Subject: board router for our customers' assembly lines

Hello,

We sell and service line equipment for contract electronics makers. Many of them still snap soldered panels apart by hand, which cracks capacitors. We need a floor-standing router that cuts the tabs: one standing operator loads a panel at the front, presses start and takes out loose boards. We expect to sell 40 a year, and our technicians must be able to repair it on site with hand tools.

Panels measure up to 250 x 200 mm, with parts up to 12 mm tall beside the cuts. Panel and holder weigh up to 5 kg. Cut edges should lie within 0.1 mm. We want 40,000 rpm at the bit, 3.175 mm shanks, a side force of 10 N, and moves of 500 mm/s across and 100 mm/s in height.

It must roll through a 900 mm doorway and be at most 1,150 mm deep, 1,550 mm high and 250 kg. Loading height is 850 to 1,100 mm. People will lean on the front edge of the work surface with 250 N and grab the guard with 150 N.

At the machine's place there is a 230 V single-phase socket, of which it may draw 1.2 kW, and 0.5 MPa air in 6 mm tube. Rooms are at 15 to 35 °C. There is no dust extraction. The glass dust must stay off the boards, out of the guides and out of the room, and be emptied from the front without tools. The boards are sensitive to static. Hands must be safe at the loading opening to ISO 13855.

Building one should cost us under 20,000 euros. Our shop mills, turns, welds, saws, cuts and folds sheet, and assembles. Nearby suppliers cast, mould, grind, harden, print, coat, extrude and make circuit boards.

Regards,
Head of product, line equipment

---

**What the cut and the room ask for**

The cut itself is light: 10 N sideways. The harder demands are glass dust, a hand at the opening, and a cabinet that passes a 900 mm door. At 40 a year, and under 20,000 euros, no piece can carry a mould or casting pattern.

**1. The table brings the panel; the head crosses it**

- An X-Y table under a fixed bit would sweep a 370 mm fixture through 250 mm. That takes 620 of the 670 mm between the posts, and leaves no room beside it for air and controls.
- A fixed table under a full gantry needs suction over its whole window, 352 x 238 mm. At 3 m³/min the air there moves at 0.6 m/s.
- With the table moving only front to back (Y) and the head left to right (X), the cut stays on one line. A slot of 340 x 24 mm under it gives 0.05 / 0.0082 = 6 m/s. This layout is chosen.

Y travels 460 mm between its buffers, from 10 mm ahead of the loading place to a cut 5 mm from the fixture's front edge. X travels 360 mm. The camera sits 50 mm left of the bit, so to stand over a mark at +120 it needs the bit at +170.

**2. A bolted cabinet with two accurate plates in it**

A welded steel frame would need its seats machined after welding. I bolt 40 mm aluminium profile instead and put the accuracy into two 6061 plates. The 15 mm base plate carries the Y rails, and the 30 mm beam on two uprights carries the X rails. Both seats of a plate are cut in one set-up. Under a 13 kg head the beam sags 130 x 640³ / (48 x 69,000 x 517,500) = 0.02 mm.

**3. One feed unit for both axes**

Each slide moves up to about 13 kg (estimate, payload included), so X and Y share supports, motor mount, nut housing and motor.

- Speed: 3,000 rpm x 10 mm lead = 500 mm/s.
- Thrust: 0.64 N m x 2π / 0.01 m x 0.9 = 362 N, peak 1,086 N.
- Need: 13 kg x 5 m/s² + 10 N = 75 N in work. Stopping in 20 ms takes 13 x 25 = 325 N. The inertia of screw and rotor adds about 100 and 500 N.
- Bearings and guides: a 7001 angular-contact pair takes thrust both ways, and four preloaded size 15 blocks carry each slide.

The ball nut's housing is bored 0.5 mm over the nut, so the nut centres itself on the screw before it is tightened. Dowels set both screw supports in line.

**4. A low lift on four posts**

The lift has 40 mm of travel on four 16 mm hardened, chromed posts. With their ends held square, 10 N at the top plate sways them by 10 x 200³ / (48 x 210,000 x 3,217) = 0.0025 mm; the tilt at the bit, 160 mm below the lift plate, comes on top. The 100 W motor on a 5 mm lead gives 351 N for a lift of about 3 kg, and 100 mm/s takes only 1,200 rpm. A 7000 bearing pair carries the screw. A brake holds the lift when power is off.

A motor above the screw would reach about 1,416 mm, over the 1,387 mm roof frame. It hangs beside the screw under the top plate, with a 1:1 belt. That costs a belt, through which the motor's brake has to hold the lift, and keeps the guard low. Should the belt break, the bit could drop onto a hand that is changing it, so four springs around the bushings push the lift plate up. They are 140 mm long when free and have 0.219 N/mm each. That gives 4 x 0.219 x 45 = 39 N with the lift raised and 4 x 0.219 x 85 = 74 N with it lowered, always more than the lift's 3 x 9.81 = 29 N. Holding it down takes 74 - 29 = 45 of the motor's 351 N.

**5. Dust goes down, and static is met at the panel**

The bit passes 2 mm below the panel into a slotted nest. Air leaves through nest, fixture and tray to a baffle, cartridge and blower in the lower bay. At 1.5 kPa each 52 x 102 mm nest window holds its board with 8 N. A brush seals the moving table to the tray, and a shield stands before the X rails. An ioniser bar, fans and blow nozzles treat the panel. The panes are still drawn in plain polycarbonate and need an antistatic grade or coating.

**6. A hand at the opening**

A door at the front would cost the operator a movement each cycle. Light curtains across the front and open top leave it clear. The axes should stand 45 ms after a beam breaks (estimate): 2,000 mm/s x 0.045 s = 90 mm, and the standard's minimum is 100. The table stays about 150 mm behind the curtain. At the loading place 45 mm stays open ahead of it, so no finger is nipped. The left rear pane is an interlocked door for changing bits.

**7. Bought parts, leads and air**

Screws, rails, servos, spindle, camera, curtains, blower and drives are catalogue items, which technicians can replace. One plate behind the service panel carries the electrics; its upper flange roofs them. Head leads run through a round drag chain of 30 mm behind the beam. The spindle's cooling tubes bow forward for slack. The collector door's leads, some with 230 V, lie in a crank between two clamps. After its bends and its place in the bundle, the shortest has 100 + 85 + 133 - 43 = 275 mm there, and the wide-open door takes about 250. With the floor clamp 50 mm nearer the front and 25 mm nearer the hinge, it would have 200 and need 204. Every outer metal panel has its own earth wire.

**Making, at 40 a year**

- Frame and guard: sawn anodised profile, holes in jigs. End screws hide in the slots, reached through 7 mm holes in the frame and 4.2 mm holes in the guard.
- Base, beam, table and fixture: routed from tooling plate. Supports, housings and slides: milled from block.
- Panels, deck, hood and collector: laser-cut and folded. Side, rear and service panels are powder-coated steel; the collector's door, deck and dust parts are stainless.
- Panes: routed polycarbonate. Lift posts: hardened, ground and chromed by a supplier.
- Input and output board: made and placed by a board supplier.

**Assembly and service**

1. Join the lower frame and posts; add feet and casters.
2. Lower in the collector, then the middle frame and the base plate with its Y rails.
3. Fit table sides and Y screw; tighten the nut at the floating support.
4. Add tray, table frame, electrics, service panel, top rails and deck.
5. Add fixture and hood, then beam, carriage, X screw, the lift's springs, lift and spindle.
6. Close with guard, panes, filter, drawer, doors and outer panels. Test earths and stops, home the axes and cut a sample.

The drawer holds about 9 litres and comes out at the front on four wing nuts. A fifth wing nut frees the cartridge.

**Check against the brief**

- Doorway 900: met, 773 mm over knob and screws, about 810 with casters swung out.
- Depth 1,150: met, 1,025 from button box to rear sockets. Height 1,550: met, 1,393.
- Mass 250 kg: estimated at 215; to be weighed.
- Loading height: met, panel at 965.
- Panel 250 x 200: met; 282 mm lies free between the thumb screws, and the bit reaches 235 mm of depth, from 122 ahead of the fixture's centre to the datum bar 113 behind it.
- Parts 12 mm tall: met; the collet nut stays 16 mm above a 1.6 mm panel at full depth.
- Payload 5 kg: met; the slide takes 75 and its screw and rotor about 100 of the drive's 362 N, and the table's two 16 x 12 mm bars bear 49 x 404 / 4 / 768 = 6.4 MPa, where 6061-T6 yields at about 240. This fixture weighs about 3.5 kg complete.
- Axis speeds and 40,000 rpm: met by the ratings. Shank 3.175: met.
- Edges within 0.1 mm under 10 N: to be tested.
- 250 N on the deck edge and 150 N on the guard: to be tested.
- Power 1.2 kW: blower 400, spindle 350 and controls 72 W leave 378 W for axes rated 500 W together. All at full rating would make 1,322 W, so the motion program must hold the axes within 378; to be tested.
- Air supply: the 6 mm inlet fits the tube. Whether that feeds cooling, ioniser and nozzles together at 0.5 MPa isn't shown; their flows have to be added up.
- Rooms at 15 to 35 °C: over 900 mm and 20 K a pane grows 900 x 20 x 0.000042 = 0.8 mm more than its frame, and its 5 mm holes allow 1; the warmth in the electrical bay is to be tested.
- ISO 13855: distance met if the 45 ms is confirmed; to be tested, with the spindle's run-down.
- Dust and static: to be tested, the filter's outlet air above all. Emptying: met; the door's latch is turned by hand, and the drawer needs no tools. As no key keeps a hand out, all 230 V terminals that it can reach through the doorway are finger-proof, those on the electrical plate above it included; the blower's lie in its closed box.
- Repair with hand tools: met for the screwed units; welded collector parts are replaced whole.
- Cost: not costed; parts and shop hours must be priced against the 20,000 euros before release. The shared feed unit, stock profile and untooled sheet serve it.

Weak spots: each panel type needs its own fixture and nest. The camera's axis reaches only 122 mm right of centre before a limit sensor trips; for a mark beyond that, the fixture must hold the panel further left. X and Y have no holding brake. Blower noise is unmeasured, and has to be known at the operator's place before the first sale.

design.py (build123d, millimetres) builds the pieces and their assembly, and ends with product, the parts list, where each made piece names the folder of its shop programs. Its other words: bodies: what moves as one, the first standing still; joins: how the copies of a body hold; joints: a tree, each at 0 in the pose drawn; after: joints that move first; holds_by: the pair that keeps a setting, or hand, or load; stops: copies that meet at the end of a range; couples: gears, screws, belts and cables; cables: drawn only; order: each copy with the way it comes from, and how far; show: about six seconds of the product at work; yearly: how many are made in a year; spec: the ratings, loads, sizes and flows of such a product; drives: what moves each axis; tools: tool points with their payload; unit: two parts of one bought reducer or screw; tolerances: datums, sizes and fits that matter, by piece. Part 1 of 6:

FILE: design.py
"""Floor-standing circuit board depaneling router: Y table, X carriage, Z lift and spindle in a profile cabinet."""

from functools import cache
from math import atan2, cos, degrees, hypot, pi, radians, sin, sqrt, tan

from build123d import *


# ---------------------------------------------------------------- sizes: frame and panels
WIDTH, DEPTH = 750, 950
PROFILE, LIP = 40, 4.3  # T-slot profile 40 x 40, slot 8
FRAME_BOTTOM, FRAME_TOP = 155, 940
LOW, MID, HIGH = FRAME_BOTTOM + PROFILE / 2, 585, FRAME_TOP - PROFILE / 2  # heights of the rails
SIDE, INNER = WIDTH / 2, WIDTH / 2 - PROFILE
POST_X, FRONT_Y, REAR_Y = SIDE - PROFILE / 2, PROFILE / 2, DEPTH - PROFILE / 2
CROSS_LENGTH, SIDE_LENGTH = WIDTH - 2 * PROFILE, DEPTH - 2 * PROFILE
KEY_HOLE = 7  # the key reaches each concealed screw through the crossing bar
BEARER_X, PILLAR_YS, PILLAR_LENGTH = 280, (195, 885), 160
FOOT_PLATE = (105, 225, 16)
FOOT_IN, CASTER_IN, CASTER_PITCH = (57, 55), (37, 158), 54  # measured in from the cabinet's corner; each wheel swivels clear of its foot's pad
FOOT_BOLTS = ((85, 20), (20, 60), (20, 210))
PANEL_T, PANEL_GAP, PANEL_FLANGE = 1.2, 1.5, 12
BLOCK_HEIGHT, BLOCK_SCREW = 24, 16  # panel block, and its panel screw's distance from the rail
LOWER_BAY, UPPER_BAY = (LOW + PROFILE / 2, MID - PROFILE / 2), (MID + PROFILE / 2, HIGH - PROFILE / 2)
SIDE_BAY = (LOWER_BAY[0], UPPER_BAY[1])
SIDE_SCREW_YS, REAR_SCREW_XS, FRONT_SCREW_XS = (-270, 270), (-215, 215), (-318, 0, 318)
VENT_PITCH, VENT_Z, VENT_GRID, VENT_STEP, VENT_HOLE = 104, 521, (10, 7), 5.7, 4.2
LATCH_X, LATCH_Z, PANEL_PIN_X = 207, 848, 200
CATCH_Z, DOOR_STOP_Z = 860, 290  # on the front posts
DOOR_RAIL, DOOR_PIVOT, DOOR_GAP, DOOR_SWING = (658, 10, 20), (-320, 6.2), 3, 139.5  # the collector's door opens until it meets its post
PIVOT_T, PIVOT_D, PIVOT_BOLT_XS, LOCK_ABOVE = 2, 5, (-295, -270), 35
DOOR_LOOM_X, DOOR_CLAMP_Z, FLOOR_CLAMP_AT, CLAMP_POST = -300, 380, (-215, 150), 44  # the door's leads twist between two clamps, far enough apart that none pulls
# Cut-outs for snap-in devices: (x, z, width, height)
LATCH_CUT = (21, 32)
POWER_SWITCH, LAMP = (-248, 789, 32, 28), (-290, 738)
BREAKER, COLLECTOR_SWITCH, PULL = (-213, 467, 38, 45), (239, 468, 29, 14), (252, 353, 14, 84)
INLETS = ((-180, 680), (-130, 680), (-80, 680))  # mains, air and data in the upper rear panel

# ---------------------------------------------------------------- sizes: deck and guard
DECK, DECK_T, DECK_BAR_T = 960, 2, 18
OPENING_X, SEAM_Y = 188, 130  # 25 for a finger stay open before the table, even on a crushed buffer
DECK_BOLT_YS, DECK_BOLT_XS, SILL_SCREW_YS = (100, 475, 850), (-200, 200), (115, 300, 560, 880)
DECK_SCREW_XS, DECK_POST_AT = (-270, -90, 90, 270), (245, 187)
SLIM, SLIM_LIP, PANE_T = 20, 1.8, 3  # T-slot profile 20 x 20, slot 6
ROOF, ROOF_Y, KNEE = 1387, 420, (110, 1337)
SILL_TOP, GUARD_X = DECK + SLIM, SIDE - SLIM / 2
GUARD_POST_YS = (ROOF_Y + SLIM / 2, DEPTH - SLIM / 2)
WING_LEAN = degrees(atan2(KNEE[0], KNEE[1] - DECK))
WING_SLOPE = degrees(atan2(ROOF - KNEE[1], ROOF_Y - KNEE[0]))
BRACKET_T, BRACKET_RADIUS, BRACKET_LEG, BRACKET_SCREWS = 3, 6, 65, (22, 57)  # the wings' angle brackets
PANE_HOLE = 5  # lets the panes grow with heat under their M4 screws
PANE_POST_ZS, PANE_SILL_YS, PANE_CROSS_XS = (1105, 1225, 1345), (40, 215, 450, 685), (-330, -110, 110, 330)
SIDE_DOOR_YS, HINGE_Y, HINGE_ZS, INTERLOCK_Z, SIDE_DOOR_SWING = (441, 924), 928, (1060, 1290), 1175, 120  # the left rear bay opens for changing the bit
BUTTON_BOX, BUTTON_XS = (248, 370, 55, 60), (283, 341)  # left, right, depth, height
BUTTON_BOLT_XS = (263, 315)

# ---------------------------------------------------------------- sizes: X and Y axes
BASE_TOP, BASE_T, BASE_X = 780, 15, 332
BASE_YS = (PILLAR_YS[0] - PROFILE / 2, PILLAR_YS[1] + PROFILE / 2)
RAIL, RAIL_PITCH, RAIL_SEAT, GUIDE_HEIGHT, GUIDE_HOLES = 15, 60, 2, 28, 26  # size 15 profile rail, square block
RAIL_SEAT_WIDTH, SLIDE_T = RAIL + 0.2, 15
SLIDE_W = GUIDE_HEIGHT - RAIL_SEAT  # a slide's underside above its bed
Y_TRAVEL, X_TRAVEL, Z_TRAVEL, Y_RUN_OUT = 460, 360, 40, 10  # from buffer to buffer; the loading place lies off the front one
Y_RANGE = [-Y_RUN_OUT, Y_TRAVEL - Y_RUN_OUT]
Y_RAIL_X, Y_RAIL_MID, Y_RAIL_LENGTH, Y_BLOCK = 202, 530, 700, 75
X_RAIL_YS, X_RAIL_LENGTH, X_BLOCK = (690, 790), 640, 85
TABLE_Y, HEAD_X, TOOL_Y = 310, -60, 630
BEAM_TOP, BEAM_T, BEAM_X, BEAM_YS = 1025, 30, 360, (665, 895)
UPRIGHT_X, UPRIGHT_T, UPRIGHT_BOLT_YS, UPRIGHT_DOWEL_YS = 320, 20, (720, 820), (755, 875)
# One feed unit serves both axes. Its x runs along the screw toward the motor, from the fixed support's inner face.
LEAD, SCREW_D, AXIS_W, SUPPORT_WIDTH, SUPPORT_HEIGHT = 10, 15, 35, 60, 70
FIXED_LENGTH, FLOATING_LENGTH, MOUNT_LENGTH, HOUSING_LENGTH = 40, 20, 60, 40
BUFFER_LENGTH, FEED_BUFFER_D, LIFT_BUFFER_D, BUFFER_W, SUPPORT_BOLT_V, SUPPORT_SINK = 20, 16, 10, 62, 22, 25
SUPPORT_DOWEL_V = 12  # two dowels under each support set both bearings in line
EAR_V, EAR_END, EAR_BOLT, NUT_D, NUT_CIRCLE, NUT_FLANGE, NUT_SINK = 43, 53, 12, 34, 45, 10, 5.4
NUT_PLAY = 0.5  # in its housing: the nut centres itself on the screw before its flange is tightened
SENSOR_HIGH, SENSOR_GAP, SENSOR_V = 8, 1, -18  # on aluminium the sensors reach 1.5
MOTOR_FLANGE, MOTOR_PILOT, MOTOR_CIRCLE = 60, 50, 70  # 200 W servo flange
Y_SCREW_X, Y_NUT_OFFSET, X_SCREW_Y, X_NUT_OFFSET = 265, -40, 860, 50
NUT_REACH = BUFFER_LENGTH + HOUSING_LENGTH / 2  # from a support to the nut at the end of its stroke
SHOE_LENGTH, CHEEK_T, CHEEK_HEIGHT, CHEEK_BOLT_YS = 200, 15, 114, (-75, 0, 75)
TABLE_SIZE, TABLE_WINDOW, FIXTURE_SIZE = (434, 270, 12), (352, 238), (370, 270, 12)
SHOE_Z = BASE_TOP + SLIDE_W
TABLE_Z = SHOE_Z + SLIDE_T + CHEEK_HEIGHT
FIXTURE_Z = TABLE_Z + TABLE_SIZE[2]
THUMB_SCREWS, THUMB_THREAD = ((-150, -70), (150, -70)), 9  # captive, so that they serve as the fixture's handles
FIXTURE_DOWELS, DOWEL_OUT = ((-165, -127), (165, -127)), 3  # a round and a diamond pin: the fixture goes on one way only, and lifts off without jamming
DIAMOND_D, DIAMOND_LAND, DIAMOND_WAIST = 5.99, 1, 4.8  # 6 g6 and lands as in DIN 6321; it forgives 0.07 each way in the holes' distance
BOARD_SIZE, BOARD_Y, PIN_PITCH, PIN_HEIGHT = (165, 145, 1.6), -53, (153, 133), 6
CUT_XS, CUT_YS = (-70, 0, 70), (-60, 60)  # the panel's routed lines
BOARD_XS, BOARD_PIN_PITCH, TAB_Y = (-35, 35), (44, 94), 25  # its two boards
NEST_SIZE, NEST_CORNER, NEST_SLOT, NEST_WINDOW, NEST_SCREW_Y = (158, 138), 13, 6, (52, 102), 58
SLOT_LENGTHS = (100, 56)  # of the suction slots along y and along x
DATUM_BAR, DATUM_Y = (260, 22, 6), 124
BRUSH, BRUSH_WIDTH, TAPE_T = (368, 264, 10), 6, 2  # seals the table to the tray; foam tape lets it grow with heat and damp
TRAY_TOP, TRAY_X, TRAY_YS, TRAY_T = TABLE_Z - TAPE_T - BRUSH[2], 191.5, (SEAM_Y - 10, 908), 1.5  # the top of its floor
TRAY_RIM, TRAY_FRONT, TRAY_STAND_YS, TRAY_STAND_X, TRAY_FOOT = 10, 27, (215, 530, 800), 170, 22
SHIELD_X, SHIELD_ZS, SHIELD_SCREW_XS, SHIELD_SCREW_Z = 340, (1000, 1049), (-270, -90, 90, 270), 1010  # keeps chips off the X rails
SUCTION_BOX, PORT = (356, 80, 60), 50

# ---------------------------------------------------------------- sizes: head
CARRIAGE_Z = BEAM_TOP + SLIDE_W
CARRIAGE_X, CARRIAGE_YS = 115, (660, 828)
LIFT_POST_D, LIFT_POST_X, LIFT_POST_YS, LIFT_POST_SEAT = 16, 50, (680, 750), 3
LIFT_POST_GROUND, CHROME_UM = 15.97, 10  # 16 g6 with the chrome on
LIFT_SCREW_Y = sum(LIFT_POST_YS) / 2
LIFT_Z, LIFT_X, LIFT_YS = 1161, 72, (655, 775)  # the lift plate, raised
BUSH_D, BUSH_CIRCLE, LIFT_NUT_D, LIFT_NUT_CIRCLE, LIFT_LEAD = 28, 38, 24, 34, 5
LIFT_SPRING = (29.6, 32.4)  # inner and outer diameter: round the bushings, and inside the circle of their screws
STOP_AT, STOP_SPACERS = (0, 762), (35, 70)
HARD_STOP_AT, HARD_STOP_SPACER = (-20, 762), 50  # its screw's head takes the lift plate 1 past the lower buffer, with the bit still 1 above the fixture
TOP_Z, TOP_T, HEAD_HALF, HEAD_YS, HEAD_TOP, COVER_T = 1266, 12, 185, (595, 792), 1317, 1.5
COVER_SCREW_YS = (650, 760)
LIFT_MOTOR_X, LIFT_MOTOR_CIRCLE, LIFT_MOTOR_PILOT = 138, 46, 30  # 100 W servo flange
CUP_CIRCLE, CUP_SPIGOT, CUP_DEPTH = 44, 34, 17
PULLEY_TEETH, BELT_PITCH, BELT_Z = 24, 3, 1286
PULLEY_D = PULLEY_TEETH * BELT_PITCH / pi
SPINDLE_D, SPINDLE_NOSE, BIT_OUT, PLUNGE = 30, 1021, 20, 38  # the bit cuts with its tip 2 under the panel
CLAMP_HALF, CLAMP_YS, CLAMP_HEIGHT, PINCH_Y, PINCH_ZS = 27, (598, 692), 40, 606, (10, 30)
CLAMP_BOLTS = [(x, y) for x in (-15, 15) for y in (664, 684)]
ARM_X, ARM_SECTION = -163, (40, 15)
CAMERA_X, CAMERA_Z, CAMERA_BAR_ZS = -50, 1075, (1083, 1107)  # close beside the spindle, so that it sees the whole panel
HOLDER_X, SWITCH_X, ELBOW_X, FITTING_Z = 42, 108, 143, 1289
AIR_PIPE_D, AIR_PIPE_LENGTH = 6, 144
CHAIN_Y, CHAIN_Z, CHAIN_D, CHAIN_AXIS, CHAIN_RADIUS, CHAIN_END_HALF = 922, 1003, 30, 17, 62, 21  # the leads fill two fifths of its bore
TOP_WAY, COOLING_WAY = (-105, 765), (72, 660)  # for air tubes and switch leads
DISTRIBUTOR_Y, DISTRIBUTOR_SIZE, DISTRIBUTOR_PITCH = 662, (76, 14, 14), 40

# ---------------------------------------------------------------- sizes: what stands on the deck
STAND_XS, STAND_YS, STAND_TOP = (-300, -186), (470, 545), 1212
AIR_XS, REGULATOR_Z, MANIFOLD_Z, SOLENOID_Z, COCK_Z = (-278, -208), 1170, 1111, 1082, 1033
DUMP_VALVE = (-310, 385)
CONSOLE_XS, CONSOLE_YS, CONSOLE_TOP = (240, 338), (420, 498), 1200
DISPLAYS = ((289, 1166, 64, 24), (289, 1130, 64, 24))
COUNTERS = ((269, 1024, 28, 22), (309, 1024, 28, 22))
CONSOLE_BUTTON_XS, CONSOLE_BUTTON_ZS = (277, 316), (1095, 1064)
SHELF_Z, SHELF_T, HOOD_XS, HOOD_YS, HOOD_WALL_TOP, HOOD_TOP, HOOD_LIP_Y = 990, 3, (-47, 250), (500, 578), 1080, 1185, 550
FAN_XS, FAN_Z, FAN_D = (39, 203), 1057, 70
KNOB_AT, GUIDE_SCREWS = (103, 1054), ((-15, 1027), (149, 1027))
AIR_GUIDE_XS, AIR_GUIDE_ZS, AIR_GUIDE_REACH, AIR_GUIDE_SLOPE = (-30, 235), (1018, 1040), 38, 35  # turns the fans' air down
SHELF_WINDOW = ((-40, 180), (514, 564))  # ionised air falls through it onto the panel
BLOW_XS, BLOW_AT, BLOW_ANGLE, BLOW_DS = (-88, -118), (450, 1040), 45, (14, 10)

# ---------------------------------------------------------------- sizes: collector and electrics
FLOOR_T, FLOOR_X, FLOOR_YS, FLOOR_BOLT_YS = 3, 300, (88, 905), (130, 860)
FLOOR_TOP = LOWER_BAY[0] + FLOOR_T
BOX_X, BOX_YS, BOX_BOTTOM, BOX_TOP, BOX_T, BOX_FOOT = 150, (95, 550), 235, 488, 1.5, 25
BOX_SCREW_YS, FILTER_Z, FILTER_D, FILTER_LENGTH, FILTER_BORE, FILTER_CAP = (125, 320, 520), 400, 150, 276, 96, 6
DUST_INLET, BAFFLE_X, BAFFLE_Z, BAFFLE_LIP = (117, 480), 86, 385, 32  # the dust comes in beside the cartridge, behind a baffle
DRAWER_PLAY, DRAWER_ZS, DRAWER_LENGTH, DRAWER_STUD_X, DRAWER_FRONT_ZS = 0.5, (238, 310), 450, 178, (219, 494)
DRAWER_X = BOX_X - 2 * BOX_T - DRAWER_PLAY
BLOWER_Y, BLOWER_FEET, MOUNT_HEIGHT = 630, [(x, y) for x in (-95, 95) for y in (750, 870)], 20
EXHAUST, EXHAUST_AT, EXHAUST_Y, BLOWER_OUTLET = 76, (-245, 495), BLOWER_Y + 45, 165  # its (x, z) in the lower rear panel
EXHAUST_BAR = 5  # a cross in the panel's opening keeps a hand from the impeller
PLATE_Y, PLATE_X, PLATE_ZS, PLATE_BOLT_ZS = BASE_YS[0], 325, (612, 914), (640, 740)
PLATE_ROOF = (265, 131)  # half its width, and how far it reaches forward
DRIVE_XS, DRIVE_Z, DRIVE_PITCH, INVERTER_X = (45, 95, 145), 805, 140, 215
DIN_RAILS, DIN_LENGTH, DIN_X = (815, 655), 270, -120
WAY_Z, WAY_XS, WAY_SIZE = 713, (-135, 130), (230, 26)  # cable windows in the electrical plate
IO_BOARD, IO_AT, IO_SPACER = (140, 76, 1.6), (165, 657), 10
IO_HOLES = ((-65, -33), (65, -33), (0, 0), (-65, 33), (65, 33))
RISER_X, RISER_Y, RISER_SIZE = -268, 818, (62, 32)  # cable way through the base plate and the deck
HANGERS = ((60, 360), (150, 375), (RISER_X - 14, 610), (RISER_X + 14, 610))  # carry the two looms under the base plate
BASE_WAY, CURTAIN_WAY, DUMP_WAY = (312, 460), (325, 172), (-254, 361)  # more cable ways
STAND_SIDE_WAY, LID_WAY, CHEEK_WAY, FAN_WAY = (487, 1002), (278, 1150), (545, 1125), (556, 1052)
STAND_FRONT_WAYS = [(sum(AIR_XS) / 2, z) for z in (SOLENOID_Z - 22, REGULATOR_Z - 30)]
GROMMET_D, DUMP_WAY_D, LOOM_WAY_D, WAY_RADIUS = 12, 20, 40, 10
EARTH_AT, SERVICE_EARTH_AT, FRONT_EARTH_AT, REAR_EARTH_ATS = (-250, 750), (-300, 680), (-305, 490), ((-180, 760), (-130, 500))  # (x, z)
SIDE_EARTH_YS, SIDE_EARTH_Z, DECK_EARTH_X, DECK_EARTH_YS, BASE_EARTH_AT = (DEPTH - 100, 100), 700, 305, (85, 152), (-100, 260)
# Plugs on the board: three-wire sensors in the upper row, switches and loads in the lower
IO_SENSORS = ("x left", "x home", "x right", "z up", "z down", "panel", "y front", "y home", "y rear")
IO_SWITCHES, IO_LOADS = ("pressure left", "pressure right", "vacuum", "start"), ("brake", "head air", "blow air", "blower relay", "ion bar", "ioniser", "lamp")
IO_PLUGS = {"controller": (-32, -4), **{job: (13 * k - 52, 29) for k, job in enumerate(IO_SENSORS)}, **{job: (10 * k - 55, -29) for k, job in enumerate(IO_SWITCHES + IO_LOADS + ("supply",))}}

# Screw sizes: coarse pitch, clearance hole, counterbore
PITCH = {3: 0.5, 4: 0.7, 5: 0.8, 6: 1.0, 8: 1.25, 16: 2.0}
TAP_DRILL = {3: 2.5, 4: 3.3, 5: 4.2, 6: 5.0, 8: 6.8, 16: 14.0}
CLEARANCE = {3: 3.4, 4: 4.5, 5: 5.5, 6: 6.6, 8: 9.0}
COUNTERBORE = {3: 6.5, 4: 8.0, 5: 10.0, 6: 11.0, 8: 15.0}
CLINCH_HOLE = {3: 4.2, 4: 5.4, 6: 8.7}  # for self-clinching nuts
PRESS, SLIP, LEAD_IN = -0.02, 0.02, 0.5  # reamed dowel holes; chamfer of seats
CLOSE_ZONE = 0.04  # position tolerance of the fixture's pin holes, and of the screw supports' dowel holes and bearing seats
NIP = 0.03  # a bearing pair's outer rings are clamped by so much; the face that does it is fitted to the pair

UP, DOWN, RIGHT, LEFT, BACK, FRONT = (0, 0, 1), (0, 0, -1), (1, 0, 0), (-1, 0, 0), (0, 1, 0), (0, -1, 0)
BOTH = (-1, 1)
CUT = Mode.SUBTRACT
ON_FLOOR, HANGING = (Align.CENTER, Align.CENTER, Align.MIN), (Align.CENTER, Align.CENTER, Align.MAX)


# ---------------------------------------------------------------- features
def at(point, up=UP, along=None):
    """A place whose z points out of the face that a hole enters or a screw bears on."""
    return Plane(origin=point, x_dir=along, z_dir=up).location


def on_top(points, z):
    return [Pos(x, y, z) for x, y in points]


def underneath(points, z):
    return [at((x, y, z), DOWN) for x, y in points]


def on_front(points, y=0):
    return [at((x, y, z), FRONT, RIGHT) for x, z in points]


def on_back(points, y):
    return [at((x, y, z), BACK, RIGHT) for x, z in points]


def corners(width, height, x=0, y=0):
    return [(x + i * width / 2, y + k * height / 2) for i in BOTH for k in BOTH]


def on_circle(d, angles=(45, 135, 225, 315), x=0, y=0):
    return [(x + d / 2 * cos(radians(a)), y + d / 2 * sin(radians(a))) for a in angles]


def block(xs, ys, zs, mode=Mode.ADD):
    with Locations((min(xs), min(ys), min(zs))):
        Box(*(abs(b - a) for a, b in (xs, ys, zs)), align=Align.MIN, mode=mode)


def boss(point, way, d, length, mode=Mode.ADD):
    with Locations(at(point, way)):
        Cylinder(d / 2, length, align=ON_FLOOR, mode=mode)


def slab(xs, ys, zs, radius, mode=Mode.ADD):
    """A plate or pocket with rounded upright corners."""
    with BuildSketch(Plane.XY.offset(zs[0])) as outline:
        with Locations((sum(xs) / 2, sum(ys) / 2)):
            RectangleRounded(abs(xs[1] - xs[0]), abs(ys[1] - ys[0]), radius)
    extrude(outline.sketch, zs[1] - zs[0], mode=mode)


def drill(places, d, depth):
    with Locations(*places):
        Cylinder(d / 2, depth, align=HANGING, mode=CUT)


def tap(places, m, depth):
    """A blind thread, with its core hole three pitches deeper."""
    drill(places, m, depth)
    drill(places, TAP_DRILL[m], depth + 3 * PITCH[m])


def dowel_hole(places, d, depth):
    """A blind reamed hole, with its drill's point."""
    drill(places, d, depth)
    with Locations(*[p * Pos(0, 0, -depth) for p in places]):
        Cone(0, d / 2 - 0.1, 0.3 * (d - 0.2), align=HANGING, mode=CUT)


def counterbore(places, m, depth, sink):
    drill(places, CLEARANCE[m], depth)
    drill(places, COUNTERBORE[m], sink)


def seat(places, d, depth):
    """A bearing seat or pilot with its lead-in."""
    drill(places, d, depth)
    with Locations(*places):
        Cone(d / 2, d / 2 + LEAD_IN, LEAD_IN, align=HANGING, mode=CUT)


def turned(profile, mode=Mode.ADD):
    """Revolves (diameter, z) corners about z."""
    with BuildSketch(Plane.XZ) as half:
        Polygon(*[(d / 2, z) for d, z in profile], align=None)
    revolve(half.sketch, Axis.Z, mode=mode)


def ring(inner, outer, zs, mode=Mode.ADD):
    turned([(inner, zs[0]), (outer, zs[0]), (outer, zs[1]), (inner, zs[1])], mode)


def sweep_along(axis, sketch, ends, mode=Mode.ADD):
    """Extrudes a sketch drawn in (y, z), (x, z) or (x, y) along X, Y or Z."""
    plane, way = {"X": (Plane.YZ.offset(ends[0]), RIGHT), "Y": (Plane.XZ.offset(-ends[0]), BACK), "Z": (Plane.XY.offset(ends[0]), UP)}[axis]
    extrude(plane * sketch, ends[1] - ends[0], dir=way, mode=mode)


def prism(axis, points, ends, mode=Mode.ADD):
    with BuildSketch() as outline:
        Polygon(*points, align=None)
    sweep_along(axis, outline.sketch, ends, mode)


def folded(axis, points, t, ends, radius=None):
    """Sheet of thickness t that lies left of the line through the points, bent to an inner radius of t unless one is given."""
    radius = radius or t
    line = [Vector(*p) for p in points]
    ways = [(b - a).normalized() for a, b in zip(line, line[1:])]
    left = [Vector(-w.Y, w.X) for w in ways]
    other = [p + (a + b) * (t / (1 + a.dot(b))) for p, a, b in zip(line, [left[0], *left], [*left, left[-1]])]
    with BuildSketch() as section:
        Polygon(*line, *other[::-1], align=None)
        for k in range(1, len(line) - 1):
            outer, inner = (line[k], other[k]) if ways[k - 1].cross(ways[k]).Z > 0 else (other[k], line[k])
            fillet(section.vertices().sort_by_distance(outer)[0], radius + t)
            fillet(section.vertices().sort_by_distance(inner)[0], radius)
    sweep_along(axis, section.sketch, ends)


def within(ends, by):
    return ends[0] + by, ends[1] - by


def about(half, middle=0):
    return middle - half, middle + half


def cut_outs(cuts, ys):
    for x, z, width, height in cuts:
        block(about(width / 2, x), ys, about(height / 2, z), CUT)


# ---------------------------------------------------------------- frame
@cache
def t_slot_section(size):
    mouth, lip, inside, shoulder, floor, depth, core, radius = {
        PROFILE: (8.2, LIP, 20, 7.4, 10.4, 12.2, TAP_DRILL[8], 3), SLIM: (6.2, SLIM_LIP, 11, 3.4, 5.6, 6.1, TAP_DRILL[5], 1.5)}[size]
    half = [(mouth / 2, 0), (mouth / 2, lip), (inside / 2, lip), (inside / 2, shoulder), (floor / 2, depth)]
    with BuildSketch() as section:
        RectangleRounded(size, size, radius)
        with PolarLocations(size / 2, 4):
            Polygon(*[(-d, w) for w, d in half], *[(-d, -w) for w, d in half[::-1]], align=None, mode=CUT)
        Circle(core / 2, mode=CUT)
        if size == PROFILE:
            with GridLocations(30, 30, 2, 2):
                Rectangle(5.5, 5.5, mode=CUT)
    return section.sketch


def tap_ends(length, m, depth):
    drill([Pos(0, 0, length), at((0, 0, 0), DOWN)], m, depth)


def cross_holes(size, way, zs, d):
    drill([at(Vector(way) * size / 2 + Vector(0, 0, z), way) for z in zs], d, size)


@cache
def make_corner_post():
    with BuildPart() as post:
        extrude(t_slot_section(PROFILE), FRAME_TOP - FRAME_BOTTOM)
        cross_holes(PROFILE, RIGHT, [z - FRAME_BOTTOM for z in (LOW, MID, HIGH)], KEY_HOLE)
        cross_holes(PROFILE, BACK, [z - FRAME_BOTTOM for z in (LOW, HIGH)], KEY_HOLE)
    return post.part


@cache
def make_cross_rail():
    with BuildPart() as rail:
        extrude(t_slot_section(PROFILE), CROSS_LENGTH)
        tap_ends(CROSS_LENGTH, 8, 20)
        cross_holes(PROFILE, RIGHT, about(BEARER_X, INNER), KEY_HOLE)
    return rail.part


@cache
def make_side_rail():
    with BuildPart() as rail:
        extrude(t_slot_section(PROFILE), SIDE_LENGTH)
        tap_ends(SIDE_LENGTH, 8, 20)
        cross_holes(PROFILE, RIGHT, [y - PROFILE for y in PILLAR_YS], KEY_HOLE)
    return rail.part


@cache
def make_pillar():
    with BuildPart() as pillar:
        extrude(t_slot_section(PROFILE), PILLAR_LENGTH)
        tap_ends(PILLAR_LENGTH, 8, 20)
    return pillar.part


@cache
def make_foot_plate():
    """Its origin is the cabinet's corner. All holes go through, so that it serves either hand, turned over."""
    width, length, t = FOOT_PLATE
    with BuildPart() as plate:
        slab((0, width), (0, length), (0, t), 3)
        drill(on_top(FOOT_BOLTS, t), CLEARANCE[8], t)
        drill(on_top([FOOT_IN], t), 16, t)
        drill(on_top(corners(CASTER_PITCH, CASTER_PITCH, *CASTER_IN), t), 6, t)
    return plate.part


@cache
def make_panel_block():
    """Stands on a rail (z = 0) and steps over the panel's flange; y runs in from the frame's outer face."""
    step = PANEL_FLANGE + 1
    with BuildPart() as holder:
        prism("X", [(step, 0), (30, 0), (30, BLOCK_HEIGHT), (PANEL_T, BLOCK_HEIGHT), (PANEL_T, 5), (step, 5)], about(10))
        drill([Pos(0, PROFILE / 2, BLOCK_HEIGHT)], CLEARANCE[6], BLOCK_HEIGHT)
        tap(on_front([(0, BLOCK_SCREW)], PANEL_T), 4, 9)
    return holder.part


def pan(opening, bay, screw_xs, gap=PANEL_GAP):
    """A panel for an opening of the frame: its face at y = 0, its flanges turned in, z from the floor."""
    xs, zs = within(about(opening / 2), PANEL_GAP), within(bay, gap)
    folded("X", [(PANEL_FLANGE, zs[1]), (0, zs[1]), (0, zs[0]), (PANEL_FLANGE, zs[0])], PANEL_T, within(xs, 2 * PANEL_T))
    folded("Z", [(xs[0], PANEL_FLANGE), (xs[0], 0), (xs[1], 0), (xs[1], PANEL_FLANGE)], PANEL_T, within(zs, 2 * PANEL_T))
    if screw_xs:
        drill(on_front([(x, z) for x in screw_xs for z in within(bay, BLOCK_SCREW)]), CLEARANCE[4], PANEL_T)


@cache
def make_side_panel():
    with BuildPart() as panel:
        pan(SIDE_LENGTH, SIDE_BAY, SIDE_SCREW_YS)
    return panel.part


@cache
def make_upper_rear_panel():
    with BuildPart() as panel:
        pan(CROSS_LENGTH, UPPER_BAY, REAR_SCREW_XS)
        drill(on_front([(-x, z) for x, z in INLETS]), 20.5, PANEL_T)
        with BuildSketch(Plane.XZ):
            with Locations((0, 800)), GridLocations(80, 12, 4, 5):
                SlotOverall(64, 5)
        extrude(amount=-PANEL_T, mode=CUT)
    return panel.part


@cache
def make_lower_rear_panel():
    with BuildPart() as panel:
        pan(CROSS_LENGTH, LOWER_BAY, REAR_SCREW_XS)
        with BuildSketch() as opening:
            with Locations((-EXHAUST_AT[0], EXHAUST_AT[1])):
                Circle((EXHAUST - 3) / 2)
                for angle in (0, 90):
                    Rectangle(EXHAUST, EXHAUST_BAR, rotation=angle, mode=CUT)
            fillet(opening.vertices(), 2)
        sweep_along("Y", opening.sketch, (0, PANEL_T), CUT)
    return panel.part


@cache
def make_service_panel():
    """Its deep lower flange stands on the rail, over two pins; two magnetic catches hold its top while the latches are open."""
    xs, (bottom, top) = within(about(INNER), PANEL_GAP), (UPPER_BAY[0], UPPER_BAY[1] - PANEL_GAP)
    with BuildPart() as panel:
        folded("X", [(PANEL_FLANGE, top), (0, top), (0, bottom), (34, bottom)], PANEL_T, within(xs, 2 * PANEL_T))
        folded("Z", [(xs[0], PANEL_FLANGE), (xs[0], 0), (xs[1], 0), (xs[1], PANEL_FLANGE)], PANEL_T, within((bottom, top), 2 * PANEL_T))
        with BuildSketch(Plane.XY.offset(bottom)):
            with Locations(*[(s * PANEL_PIN_X, FRONT_Y + 0.7) for s in BOTH]):
                SlotCenterToCenter(1.6, 13.4, rotation=90)
        extrude(amount=PANEL_T, mode=CUT)
        cut_outs([POWER_SWITCH, *[(s * LATCH_X, LATCH_Z, *LATCH_CUT) for s in BOTH]], (0, PANEL_T))
        drill(on_front([LAMP]), 16.2, PANEL_T)
    return panel.part


@cache
def make_collector_front():
    """The collector's door; it turns on two pins at the left."""
    with BuildPart() as panel:
        pan(CROSS_LENGTH, LOWER_BAY, FRONT_SCREW_XS, DOOR_GAP)
        cut_outs([BREAKER, COLLECTOR_SWITCH, PULL], (0, PANEL_T))
        with Locations(*on_front([(0, VENT_Z)])), GridLocations(VENT_PITCH, 0, 6, 1), GridLocations(VENT_STEP, VENT_STEP, *VENT_GRID):
            Cylinder(VENT_HOLE / 2, 4 * PANEL_T, mode=CUT)
        drill(on_top([DOOR_PIVOT], LOWER_BAY[1] - DOOR_GAP) + underneath([DOOR_PIVOT], LOWER_BAY[0] + DOOR_GAP), CLEARANCE[PIVOT_D], PANEL_T)
    return panel.part


@cache
def make_door_rail():
    """Stiffens the door's lower edge and bears on the pin; turned end for end, its upper edge."""
    length, t, height = DOOR_RAIL
    with BuildPart() as rail:
        block(about(length / 2), (PANEL_T, PANEL_T + t), about(height / 2))
        drill(on_front([(x, 0) for x in FRONT_SCREW_XS], PANEL_T), 4, t)
        dowel_hole(underneath([(s * DOOR_PIVOT[0], DOOR_PIVOT[1]) for s in BOTH], -height / 2), PIVOT_D + 0.1, 5)
    return rail.part


PIVOT_BOLTS = [(x, FRONT_Y) for x in PIVOT_BOLT_XS]


@cache
def make_pivot_plate():
    """Its pin is plug welded in from either side, for the lower or the upper pivot."""
    with BuildPart() as plate:
        slab((DOOR_PIVOT[0] - 10, PIVOT_BOLT_XS[1] + 10), (0, 30), (0, PIVOT_T), 3)
        drill(on_top(PIVOT_BOLTS, PIVOT_T), CLEARANCE[6], PIVOT_T)
        drill(on_top([DOOR_PIVOT], PIVOT_T), PIVOT_D, PIVOT_T)
    return plate.part


# ---------------------------------------------------------------- deck
DECK_UNDER = DECK - DECK_T
STAND_SCREWS = [(x, y) for x in within(STAND_XS, 17) for y in (STAND_YS[0] + 18, STAND_YS[1] - 12)]
CONSOLE_SCREWS = [(x, y) for x in within(CONSOLE_XS, 17) for y in (CONSOLE_YS[0] + 14, CONSOLE_YS[0] + 42)]
SHELF_SCREWS = [(HOOD_XS[1] + 25, y) for y in within(HOOD_YS, 16)]
STAND_WAY, CONSOLE_WAY = (sum(STAND_XS) / 2, sum(STAND_YS) / 2), (sum(CONSOLE_XS) / 2, sum(CONSOLE_YS) / 2)
DUMP_SCREWS = [(DUMP_VALVE[0], DUMP_VALVE[1] + s * 42) for s in BOTH]


@cache
def make_deck_side_bar():
    """Lies on a top side rail, x outward; the guard's sill is screwed into it."""
    with BuildPart() as bar:
        block(about(PROFILE / 2), (2 * DECK_T, DEPTH), (0, DECK_BAR_T))
        counterbore(on_top([(0, y) for y in DECK_BOLT_YS], DECK_BAR_T), 6, DECK_BAR_T, 7)
        drill(on_top([(s * (GUARD_X - POST_X), y) for s in BOTH for y in SILL_SCREW_YS], DECK_BAR_T), 5, DECK_BAR_T)
    return bar.part


@cache
def make_deck_cross_bar():
    with BuildPart() as bar:
        block(about(INNER - 0.5), about(PROFILE / 2 - 2 * DECK_T), (0, DECK_BAR_T))
        counterbore(on_top([(x, 0) for x in DECK_BOLT_XS], DECK_BAR_T), 6, DECK_BAR_T, 7)
        tap(on_top([(x, 0) for x in DECK_SCREW_XS], DECK_BAR_T), 4, 10)
    return bar.part


@cache
def make_deck_post():
    length = DECK_UNDER - BASE_TOP
    with BuildPart() as post:
        boss((0, 0, 0), UP, 14, length)
        tap([Pos(0, 0, length), at((0, 0, 0), DOWN)], 6, 14)
    return post.part


@cache
def make_front_deck():
    """Its rear edge is turned down between the side bars, and bears a leaning hand."""
    lip = FRAME_TOP - DECK + 0.5
    with BuildPart() as cover:
        folded("X", [(SEAM_Y, 0), (0, 0), (0, lip)], DECK_T, about(SIDE))
        block(about(INNER - 2), (SEAM_Y - 4 * DECK_T, SEAM_Y), (-DECK_T, 0), CUT)
        folded("X", [(SEAM_Y, lip), (SEAM_Y, 0), (SEAM_Y - 20, 0)], DECK_T, about(INNER - 5))
        drill(on_top([(x, FRONT_Y) for x in DECK_SCREW_XS], 0), CLEARANCE[4], DECK_T)
        drill(on_top([(s * GUARD_X, SILL_SCREW_YS[0]) for s in BOTH], 0), CLEARANCE[5], DECK_T)
    return cover.part


def side_deck(s):
    """A side cover with its inner edge turned down, for the side s; its top is z = 0."""
    section = [(SIDE, 0), (OPENING_X, 0), (OPENING_X, -11)]
    folded("Y", section if s > 0 else [(-x, z) for x, z in section[::-1]], DECK_T, (SEAM_Y + 0.5, DEPTH - PROFILE))
    block((s * (OPENING_X + 3 * DECK_T), s * SIDE), (DEPTH - PROFILE, DEPTH), (-DECK_T, 0))
    block(about(UPRIGHT_T / 2 + 1, s * UPRIGHT_X), within(BEAM_YS, -1), (-DECK_T, 0), CUT)
    drill(on_top([(s * GUARD_X, y) for y in SILL_SCREW_YS[1:]], 0), CLEARANCE[5], DECK_T)
    drill(on_top([(s * DECK_SCREW_XS[-1], REAR_Y)], 0), CLEARANCE[4], DECK_T)
    drill(on_top([(s * DECK_POST_AT[0], DECK_POST_AT[1])], 0), CLEARANCE[6], DECK_T)
    drill(on_top([(s * CURTAIN_WAY[0], CURTAIN_WAY[1])], 0), GROMMET_D, DECK_T)


@cache
def make_left_deck():
    with BuildPart() as cover:
        side_deck(-1)
        drill(on_top(STAND_SCREWS, 0), CLEARANCE[4], DECK_T)
        drill(on_top(DUMP_SCREWS, 0), CLINCH_HOLE[4], DECK_T)
        drill(on_top([DUMP_WAY], 0), DUMP_WAY_D, DECK_T)
        drill(on_top([STAND_WAY], 0), LOOM_WAY_D, DECK_T)
        slab(about(RISER_SIZE[0] / 2, RISER_X), about(RISER_SIZE[1] / 2, RISER_Y), (-DECK_T, 0), WAY_RADIUS, CUT)
    return cover.part


@cache
def make_right_deck():
    with BuildPart() as cover:
        side_deck(1)
        drill(on_top(CONSOLE_SCREWS, 0), CLEARANCE[4], DECK_T)
        drill(on_top(SHELF_SCREWS, 0), CLINCH_HOLE[4], DECK_T)
        drill(on_top([CONSOLE_WAY], 0), LOOM_WAY_D, DECK_T)
    return cover.part


BUTTON_SCREW = (-BUTTON_BOX[2] / 2, -45)  # (y, z) in the box's sides


@cache
def make_button_box():
    left, right, depth, height = BUTTON_BOX
    t = COVER_T
    with BuildPart() as box:
        folded("X", [(-0.5, 0), (-depth, 0), (-depth, -height)], t, within((left, right), 2 * t))
        folded("Y", [(right, -height), (right, 0), (left, 0), (left, -height)], t, (2 * t - depth, -0.5))
        drill(on_top([(x, -depth / 2) for x in BUTTON_XS], 0), 22.3, t)  # 22 mm command devices
        drill([at((left, *BUTTON_SCREW), LEFT), at((right, *BUTTON_SCREW), RIGHT)], CLEARANCE[4], t)
    return box.part


@cache
def make_button_bracket():
    left, right, depth, height = BUTTON_BOX
    xs, t = within((left, right), COVER_T), DECK_T
    with BuildPart() as bracket:
        folded("Z", [(xs[1], -40), (xs[1], 0), (xs[0], 0), (xs[0], -40)], t, (2 * t - height, -24))
        folded("X", [(2 - depth, -height), (0, -height), (0, -24)], t, within(xs, 2 * t))
        drill(on_front([(x, HIGH - DECK) for x in BUTTON_BOLT_XS], -t), CLEARANCE[6], t)
        drill(on_front([(BEARER_X, HIGH - DECK)], -t), 9, t)
        drill([at((xs[0], *BUTTON_SCREW), LEFT), at((xs[1], *BUTTON_SCREW), RIGHT)], CLINCH_HOLE[4], t)
    return bracket.part


# ---------------------------------------------------------------- guard
# The wing's two bars, by their centre lines in (y, z): from the sill to the knee, and on to the post.
RISE = Vector(0, sin(radians(WING_LEAN)), cos(radians(WING_LEAN)))
RUN = Vector(0, cos(radians(WING_SLOPE)), sin(radians(WING_SLOPE)))
KNEE_MITRE = (90 - WING_LEAN - WING_SLOPE) / 2
WING_KNEE = Vector(0, *KNEE) + (RUN - RISE).normalized() * (SLIM / 2 / cos(radians(KNEE_MITRE)))
WING_FRONT_LENGTH = (WING_KNEE.Z - SILL_TOP) / RISE.Z
WING_TOP_LENGTH = (ROOF_Y - WING_KNEE.Y) / RUN.Y
WING_FOOT = WING_KNEE - RISE * WING_FRONT_LENGTH
GUARD_POST_LENGTH, GUARD_TOP_LENGTH, GUARD_CROSS_LENGTH = ROOF - SILL_TOP, DEPTH - ROOF_Y - 2 * SLIM, WIDTH - 2 * SLIM
WING_FRONT_SCREWS, WING_TOP_SCREWS = (45, 165, 285), (80, 230)
ROOF_SIDE_Y = (ROOF_Y + DEPTH) / 2
PANE_SCREWS = [
    *[(y, DECK + SLIM / 2) for y in PANE_SILL_YS], *[(y, z) for y in GUARD_POST_YS for z in PANE_POST_ZS], (ROOF_SIDE_Y, ROOF - SLIM / 2),
    *[(p.Y, p.Z) for p in [*[WING_FOOT + RISE * s for s in WING_FRONT_SCREWS], *[WING_KNEE + RUN * s for s in WING_TOP_SCREWS]]]]
WING_PANE_END = SIDE_DOOR_YS[0] - 2
WING_PANE_SCREWS = [(y, z) for y, z in PANE_SCREWS if y < WING_PANE_END]
HINGE_FIXED_SCREWS, HINGE_DOOR_SCREWS = ([(u, v) for v in about(12)] for u in (GUARD_POST_YS[1] - HINGE_Y, -16))
ACTUATOR_Y, ACTUATOR_PITCH = SIDE_DOOR_YS[0] + 14, 36
ROOF_SCREWS = [*[(x, y) for y in GUARD_POST_YS for x in PANE_CROSS_XS], *[(s * GUARD_X, ROOF_SIDE_Y) for s in BOTH]]
REAR_PANE_SCREWS = [*[(s * GUARD_X, z) for s in BOTH for z in (SILL_TOP + 25, *PANE_POST_ZS[1:])], *[(x, ROOF - SLIM / 2) for x in PANE_CROSS_XS[1:3]]]


@cache
def make_guard_sill():
    with BuildPart() as sill:
        extrude(t_slot_section(SLIM), DEPTH)
        cross_holes(SLIM, RIGHT, SILL_SCREW_YS, CLEARANCE[5])
        cross_holes(SLIM, RIGHT, GUARD_POST_YS, TAP_DRILL[5])
    return sill.part


@cache
def make_guard_post():
    with BuildPart() as post:
        extrude(t_slot_section(SLIM), GUARD_POST_LENGTH)
        drill([at((0, 0, 0), DOWN)], 5, 14)
        for way in (RIGHT, BACK):
            cross_holes(SLIM, way, [GUARD_POST_LENGTH - SLIM / 2], TAP_DRILL[5])
    return post.part


@cache
def make_guard_top_bar():
    with BuildPart() as bar:
        extrude(t_slot_section(SLIM), GUARD_TOP_LENGTH)
        tap_ends(GUARD_TOP_LENGTH, 5, 14)
    return bar.part


@cache
def make_guard_cross_bar():
    with BuildPart() as bar:
        extrude(t_slot_section(SLIM), GUARD_CROSS_LENGTH)
        tap_ends(GUARD_CROSS_LENGTH, 5, 14)
    return bar.part


def mitred_bar(length, mitres):
    """Its x points into the guard; a mitre moves the cut along the bar by its tangent times x."""
    extrude(Plane.XY.offset(-SLIM) * t_slot_section(SLIM), length + 2 * SLIM)
    for z, angle, keep in zip((0, length), mitres, (Keep.TOP, Keep.BOTTOM)):
        split(bisect_by=Plane((0, 0, z), z_dir=(-tan(radians(angle)), 0, 1)), keep=keep)


@cache
def make_wing_front_bar():
    with BuildPart() as bar:
        mitred_bar(WING_FRONT_LENGTH, (WING_LEAN, -KNEE_MITRE))
    return bar.part


@cache
def make_wing_top_bar():
    with BuildPart() as bar:
        mitred_bar(WING_TOP_LENGTH, (KNEE_MITRE, -WING_SLOPE))
    return bar.part


# The inside corners of a wing: where each lies, and the ways of its two legs
WING_CORNERS = {
    "Foot bracket": (WING_FOOT + Vector(0, SLIM / 2 / RISE.Z, 0), RISE, Vector(BACK)),
    "Knee bracket": (2 * WING_KNEE - Vector(0, *KNEE), RUN, -RISE),
    "Post bracket": (WING_KNEE + RUN * WING_TOP_LENGTH - Vector(0, 0, SLIM / 2 / RUN.Y), Vector(DOWN), -RUN)}


def leg_faces(name):
    _, a, b = WING_CORNERS[name]
    return [at(leg * reach, (0, side * leg.Z, -side * leg.Y)) for leg, side in ((a, 1), (b, -1)) for reach in BRACKET_SCREWS]


def wing_bracket(name):
    """Two screws in each leg take the moment of a push against the wing."""
    a, b = (leg * BRACKET_LEG for leg in WING_CORNERS[name][1:])
    folded("X", [(a.Y, a.Z), (0, 0), (b.Y, b.Z)], BRACKET_T, about(SLIM / 2 - 0.5), BRACKET_RADIUS)
    drill([face * Pos(0, 0, BRACKET_T) for face in leg_faces(name)], CLEARANCE[4], BRACKET_T)


@cache
def make_foot_bracket():
    with BuildPart() as bracket:
        wing_bracket("Foot bracket")
    return bracket.part


@cache
def make_knee_bracket():
    with BuildPart() as bracket:
        wing_bracket("Knee bracket")
    return bracket.part


@cache
def make_post_bracket():
    with BuildPart() as bracket:
        wing_bracket("Post bracket")
    return bracket.part


def side_pane(rear, screws):
    """Drawn flat: its x and y are the machine's y and z."""
    with BuildSketch() as outline:
        Polygon((2, DECK + 1), (rear, DECK + 1), (rear, ROOF - 1), (ROOF_Y, ROOF - 1), (KNEE[0] + 1, KNEE[1] - 1), align=None)
        fillet(outline.vertices(), 3)
    extrude(outline.sketch, PANE_T)
    drill(on_top(screws, PANE_T), PANE_HOLE, PANE_T)


@cache
def make_side_pane():
    with BuildPart() as pane:
        side_pane(DEPTH - 1, PANE_SCREWS)
    return pane.part


@cache
def make_wing_pane():
    with BuildPart() as pane:
        side_pane(WING_PANE_END, WING_PANE_SCREWS)
    return pane.part


@cache
def make_side_door():
    """Shuts against the sill and the top bar."""
    with BuildPart() as door:
        slab(SIDE_DOOR_YS, (DECK + 1, ROOF - 1), (0, PANE_T), 3)
        drill(on_top([(HINGE_Y + u, z + v) for z in HINGE_ZS for u, v in HINGE_DOOR_SCREWS], PANE_T), PANE_HOLE, PANE_T)
        drill(on_top([(ACTUATOR_Y, INTERLOCK_Z + k * ACTUATOR_PITCH / 2) for k in (-1, 0, 1)], PANE_T), PANE_HOLE, PANE_T)
    return door.part


@cache
def make_roof_pane():
    with BuildPart() as pane:
        slab(about(SIDE), (ROOF_Y, DEPTH), (0, PANE_T), 3)
        drill(on_top(ROOF_SCREWS, PANE_T), PANE_HOLE, PANE_T)
    return pane.part


@cache
def make_rear_pane():
    with BuildPart() as pane:
        slab(about(SIDE - 1), (DECK - 10, ROOF - 1), (0, PANE_T), 3)
        drill(on_top(REAR_PANE_SCREWS, PANE_T), PANE_HOLE, PANE_T)
    return pane.part


# ---------------------------------------------------------------- base, bridge and feed units
Y_UNIT = Pos(Y_SCREW_X, TABLE_Y + Y_NUT_OFFSET + Y_RANGE[1] + NUT_REACH) * Rot(0, 0, 90)
X_UNIT = Pos(X_NUT_OFFSET - X_TRAVEL / 2 - NUT_REACH, X_SCREW_Y) * Rot(0, 0, 180)
FIXED_BOLTS = [(10, s * SUPPORT_BOLT_V) for s in BOTH]
FLOATING_BOLTS = [(-FLOATING_LENGTH / 2, s * SUPPORT_BOLT_V) for s in BOTH]
FIXED_DOWELS = [(30, s * SUPPORT_DOWEL_V) for s in BOTH]
FLOATING_DOWELS = [(-FLOATING_LENGTH / 2, s * SUPPORT_DOWEL_V) for s in BOTH]
EAR_BOLTS = [(s * EAR_BOLT, EAR_V) for s in BOTH]
NUT_BOLTS = on_circle(NUT_CIRCLE, (30, 150, 210, 330))
BASE_BOLTS = [(s * BEARER_X, y) for s in BOTH for y in PILLAR_YS]
UPRIGHT_BOLTS = [(s * UPRIGHT_X, y) for s in BOTH for y in UPRIGHT_BOLT_YS]
UPRIGHT_DOWELS = [(s * UPRIGHT_X, y) for s in BOTH for y in UPRIGHT_DOWEL_YS]
TRAY_SCREW_XS, BASE_BOLT_SINK = (-140, 140), 8.5
TRAY_SCREWS = [(x, y + TRAY_FOOT - 9) for x in TRAY_SCREW_XS for y in TRAY_STAND_YS]
TROUGH_SCREW_XS = (-60, 90, 240)


def rail_holes(length):
    count = length // RAIL_PITCH + 1
    return [(k - (count - 1) / 2) * RAIL_PITCH for k in range(count)]


def span(travel):
    """Between the inner faces of a feed unit's two supports."""
    return travel + 2 * NUT_REACH


def sensor_spots(travel):
    """The screws of the two limit sensors, which trip 8 short of the buffers, and of the home sensor; and which way each points."""
    return [(-10, SENSOR_V, 180), (10 - span(travel), SENSOR_V, 0), (-38, SENSOR_V, 180)]


def feed_unit_holes(unit, travel, top, depth):
    on_bed = lambda points, x=0: [Pos(0, 0, top) * unit * Pos(x + u, v) for u, v, *_ in points]
    drill(on_bed(FIXED_BOLTS) + on_bed(FLOATING_BOLTS, -span(travel)), 6, depth)
    dowel_hole(on_bed(FIXED_DOWELS) + on_bed(FLOATING_DOWELS, -span(travel)), 5 + PRESS, 10)
    tap(on_bed(sensor_spots(travel)), 3, 8)

@cache
def make_base_plate():
    with BuildPart() as plate:
        slab(about(BASE_X), BASE_YS, (0, BASE_T), 6)
        for s in BOTH:
            block(about(RAIL_SEAT_WIDTH / 2, s * Y_RAIL_X), BASE_YS, (BASE_T - RAIL_SEAT, BASE_T), CUT)
        drill(on_top([(s * Y_RAIL_X, Y_RAIL_MID + y) for s in BOTH for y in rail_holes(Y_RAIL_LENGTH)], BASE_T), 4, BASE_T)
        counterbore(on_top(BASE_BOLTS, BASE_T), 8, BASE_T, BASE_BOLT_SINK)
        drill(on_top(UPRIGHT_BOLTS, BASE_T), CLEARANCE[8], BASE_T)
        dowel_hole(on_top(UPRIGHT_DOWELS, BASE_T), 6 + PRESS, 10)
        drill(on_top([(s * DECK_POST_AT[0], DECK_POST_AT[1]) for s in BOTH], BASE_T), CLEARANCE[6], BASE_T)
        drill(on_top(TRAY_SCREWS, BASE_T), CLEARANCE[4], BASE_T)
        drill(on_top([BASE_EARTH_AT], BASE_T), 5, BASE_T)
        drill(on_top(HANGERS, BASE_T), 4, BASE_T)
        feed_unit_holes(Y_UNIT, Y_TRAVEL, BASE_T, BASE_T)
        drill(on_top([(0, TOOL_Y)], BASE_T), 76, BASE_T)
        drill(on_top([(s * BASE_WAY[0], BASE_WAY[1]) for s in BOTH], BASE_T), 28, BASE_T)
        slab(about(RISER_SIZE[0] / 2, RISER_X), about(RISER_SIZE[1] / 2, RISER_Y), (0, BASE_T), WAY_RADIUS, CUT)
    return plate.part


@cache
def make_upright():
    """Drawn lying: x is the machine's y, y its height."""
    height = BEAM_TOP - BEAM_T - BASE_TOP
    with BuildPart() as upright:
        block(BEAM_YS, (0, height), about(UPRIGHT_T / 2))
        slab(within(BEAM_YS, 45), (45, height - 70), about(UPRIGHT_T / 2), 20, CUT)
        for y, way in ((0, FRONT), (height, BACK)):
            tap([at((x, y, 0), way) for x in UPRIGHT_BOLT_YS], 8, 20)
            dowel_hole([at((x, y, 0), way) for x in UPRIGHT_DOWEL_YS], 6 + SLIP, 12)
    return upright.part


@cache
def make_beam():
    with BuildPart() as beam:
        slab(about(BEAM_X), BEAM_YS, (0, BEAM_T), 6)
        for y in X_RAIL_YS:
            block(about(BEAM_X), about(RAIL_SEAT_WIDTH / 2, y), (BEAM_T - RAIL_SEAT, BEAM_T), CUT)
        tap(on_top([(x, y) for y in X_RAIL_YS for x in rail_holes(X_RAIL_LENGTH)], BEAM_T), 4, 15)
        counterbore(on_top(UPRIGHT_BOLTS, BEAM_T), 8, BEAM_T, 10)
        drill(on_top(UPRIGHT_DOWELS, BEAM_T), 6 + PRESS, BEAM_T)
        feed_unit_holes(X_UNIT, X_TRAVEL, BEAM_T, BEAM_T)
        tap(on_back([(x, 20) for x in TROUGH_SCREW_XS], BEAM_YS[1]), 4, 10)
        tap(on_front([(x, SHIELD_SCREW_Z - BEAM_TOP + BEAM_T) for x in SHIELD_SCREW_XS], BEAM_YS[0]), 4, 10)
    return beam.part


@cache
def make_rail_shield():
    """On the beam's front edge, up to just under the carriage."""
    with BuildPart() as shield:
        block(about(SHIELD_X), (-COVER_T, 0), SHIELD_ZS)
        drill(on_back([(x, SHIELD_SCREW_Z) for x in SHIELD_SCREW_XS], 0), CLEARANCE[4], COVER_T)
    return shield.part


def on_end(points, x, way):
    """Places on an end face of a feed unit's piece, about the screw's axis."""
    return [at((x, v, AXIS_W + w), way) for v, w in points]


@cache
def make_fixed_support():
    with BuildPart() as support:
        block((0, FIXED_LENGTH), about(SUPPORT_WIDTH / 2), (0, SUPPORT_HEIGHT))
        seat(on_end([(0, 0)], FIXED_LENGTH, RIGHT), 28, 18)  # a pair of 7001 bearings, and the mount's spigot
        drill(on_end([(0, 0)], FIXED_LENGTH, RIGHT), 23, FIXED_LENGTH)
        tap(on_end(on_circle(MOTOR_CIRCLE), FIXED_LENGTH, RIGHT), 5, 14)
        tap([at((0, 0, BUFFER_W), LEFT)], 4, 10)
        counterbore(on_top(FIXED_BOLTS, SUPPORT_HEIGHT), 6, SUPPORT_HEIGHT, SUPPORT_SINK)
        drill(underneath(FIXED_DOWELS, 0), 5 + SLIP, 8)
    return support.part


@cache
def make_floating_support():
    with BuildPart() as support:
        block((-FLOATING_LENGTH, 0), about(SUPPORT_WIDTH / 2), (0, SUPPORT_HEIGHT))
        seat(on_end([(0, 0)], 0, RIGHT), 26, FLOATING_LENGTH)  # bearing 6000
        tap([at((0, 0, BUFFER_W), RIGHT)], 4, 10)
        counterbore(on_top(FLOATING_BOLTS, SUPPORT_HEIGHT), 6, SUPPORT_HEIGHT, SUPPORT_SINK)
        drill(underneath(FLOATING_DOWELS, 0), 5 + SLIP, 8)
    return support.part


MOUNT_WINDOW, MOUNT_SPIGOT = ((14, 46), 11), (27.96, 2 + NIP)


@cache
def make_motor_mount():
    """Along z from the fixed support; its spigot clamps the bearings' outer rings, and a key reaches the coupling from +y."""
    with BuildPart() as mount:
        slab(about(MOTOR_FLANGE / 2), about(MOTOR_FLANGE / 2), (0, MOUNT_LENGTH), 4)
        d, high = MOUNT_SPIGOT
        turned([(0, 0), (0, -high), (d - 2 * LEAD_IN, -high), (d, LEAD_IN - high), (d, 0)])
        seat([Pos(0, 0, MOUNT_LENGTH)], MOTOR_PILOT, 4)
        drill([Pos(0, 0, MOUNT_LENGTH)], 36, MOUNT_LENGTH - 8)
        drill([Pos(0, 0, MOUNT_LENGTH)], 23, MOUNT_LENGTH + high)
        drill(on_top(on_circle(MOTOR_CIRCLE), MOUNT_LENGTH), CLEARANCE[5], MOUNT_LENGTH)
        with BuildSketch() as window:
            with Locations((0, sum(MOUNT_WINDOW[0]) / 2)):
                RectangleRounded(2 * MOUNT_WINDOW[1], MOUNT_WINDOW[0][1] - MOUNT_WINDOW[0][0], 6)
        sweep_along("Y", window.sketch, (0, MOTOR_FLANGE / 2), CUT)
    return mount.part


@cache
def make_nut_housing():
    """Its ear lies on the slide, on the +y side."""
    half, ear, low = SUPPORT_WIDTH / 2, SLIDE_W + SLIDE_T, SENSOR_HIGH + SENSOR_GAP
    with BuildPart() as housing:
        prism("X", [(-half, low), (half, low), (half, ear), (EAR_END, ear), (EAR_END, SUPPORT_HEIGHT), (-half, SUPPORT_HEIGHT)], about(HOUSING_LENGTH / 2))
        seat(on_end([(0, 0)], HOUSING_LENGTH / 2, RIGHT), NUT_D + NUT_PLAY, HOUSING_LENGTH)
        tap(on_end(NUT_BOLTS, HOUSING_LENGTH / 2, RIGHT), 5, 13)
        drill(on_top(EAR_BOLTS, SUPPORT_HEIGHT), CLEARANCE[6], SUPPORT_HEIGHT - ear)
        drill(on_top([(0, EAR_V)], SUPPORT_HEIGHT), 5 + SLIP, SUPPORT_HEIGHT - ear)
    return housing.part


# ---------------------------------------------------------------- table
SHOE_EAR_X, GUIDE_SINK = Y_SCREW_X - EAR_V - Y_RAIL_X, 7.5
SHOE_SCREWS = [p for y in about(Y_BLOCK) for p in corners(GUIDE_HOLES, GUIDE_HOLES, 0, y)]
TABLE_BOLTS = [(s * Y_RAIL_X, y) for s in BOTH for y in CHEEK_BOLT_YS]
PANEL_HOLES = [*corners(*PIN_PITCH), *[p for x in BOARD_XS for p in corners(*BOARD_PIN_PITCH, x)]]
LOCATING_PINS = [(x, BOARD_Y + y) for x, y in PANEL_HOLES]
DATUM_SCREWS = [(x, DATUM_Y) for x in (-100, 100)]
NEST_SCREWS = [(0, BOARD_Y + y) for y in about(NEST_SCREW_Y)]


@cache
def make_shoe():
    with BuildPart() as shoe:
        slab((-23, SHOE_EAR_X + 11), about(SHOE_LENGTH / 2), (0, SLIDE_T), 4)
        counterbore(on_top(SHOE_SCREWS, SLIDE_T), 4, SLIDE_T, GUIDE_SINK)
        counterbore(underneath([(0, y) for y in CHEEK_BOLT_YS], 0), 6, SLIDE_T, 7)
        drill(on_top([(SHOE_EAR_X, y) for y in about(EAR_BOLT, Y_NUT_OFFSET)], SLIDE_T), 6, SLIDE_T)
        drill(on_top([(SHOE_EAR_X, Y_NUT_OFFSET)], SLIDE_T), 5 + PRESS, 10)
    return shoe.part
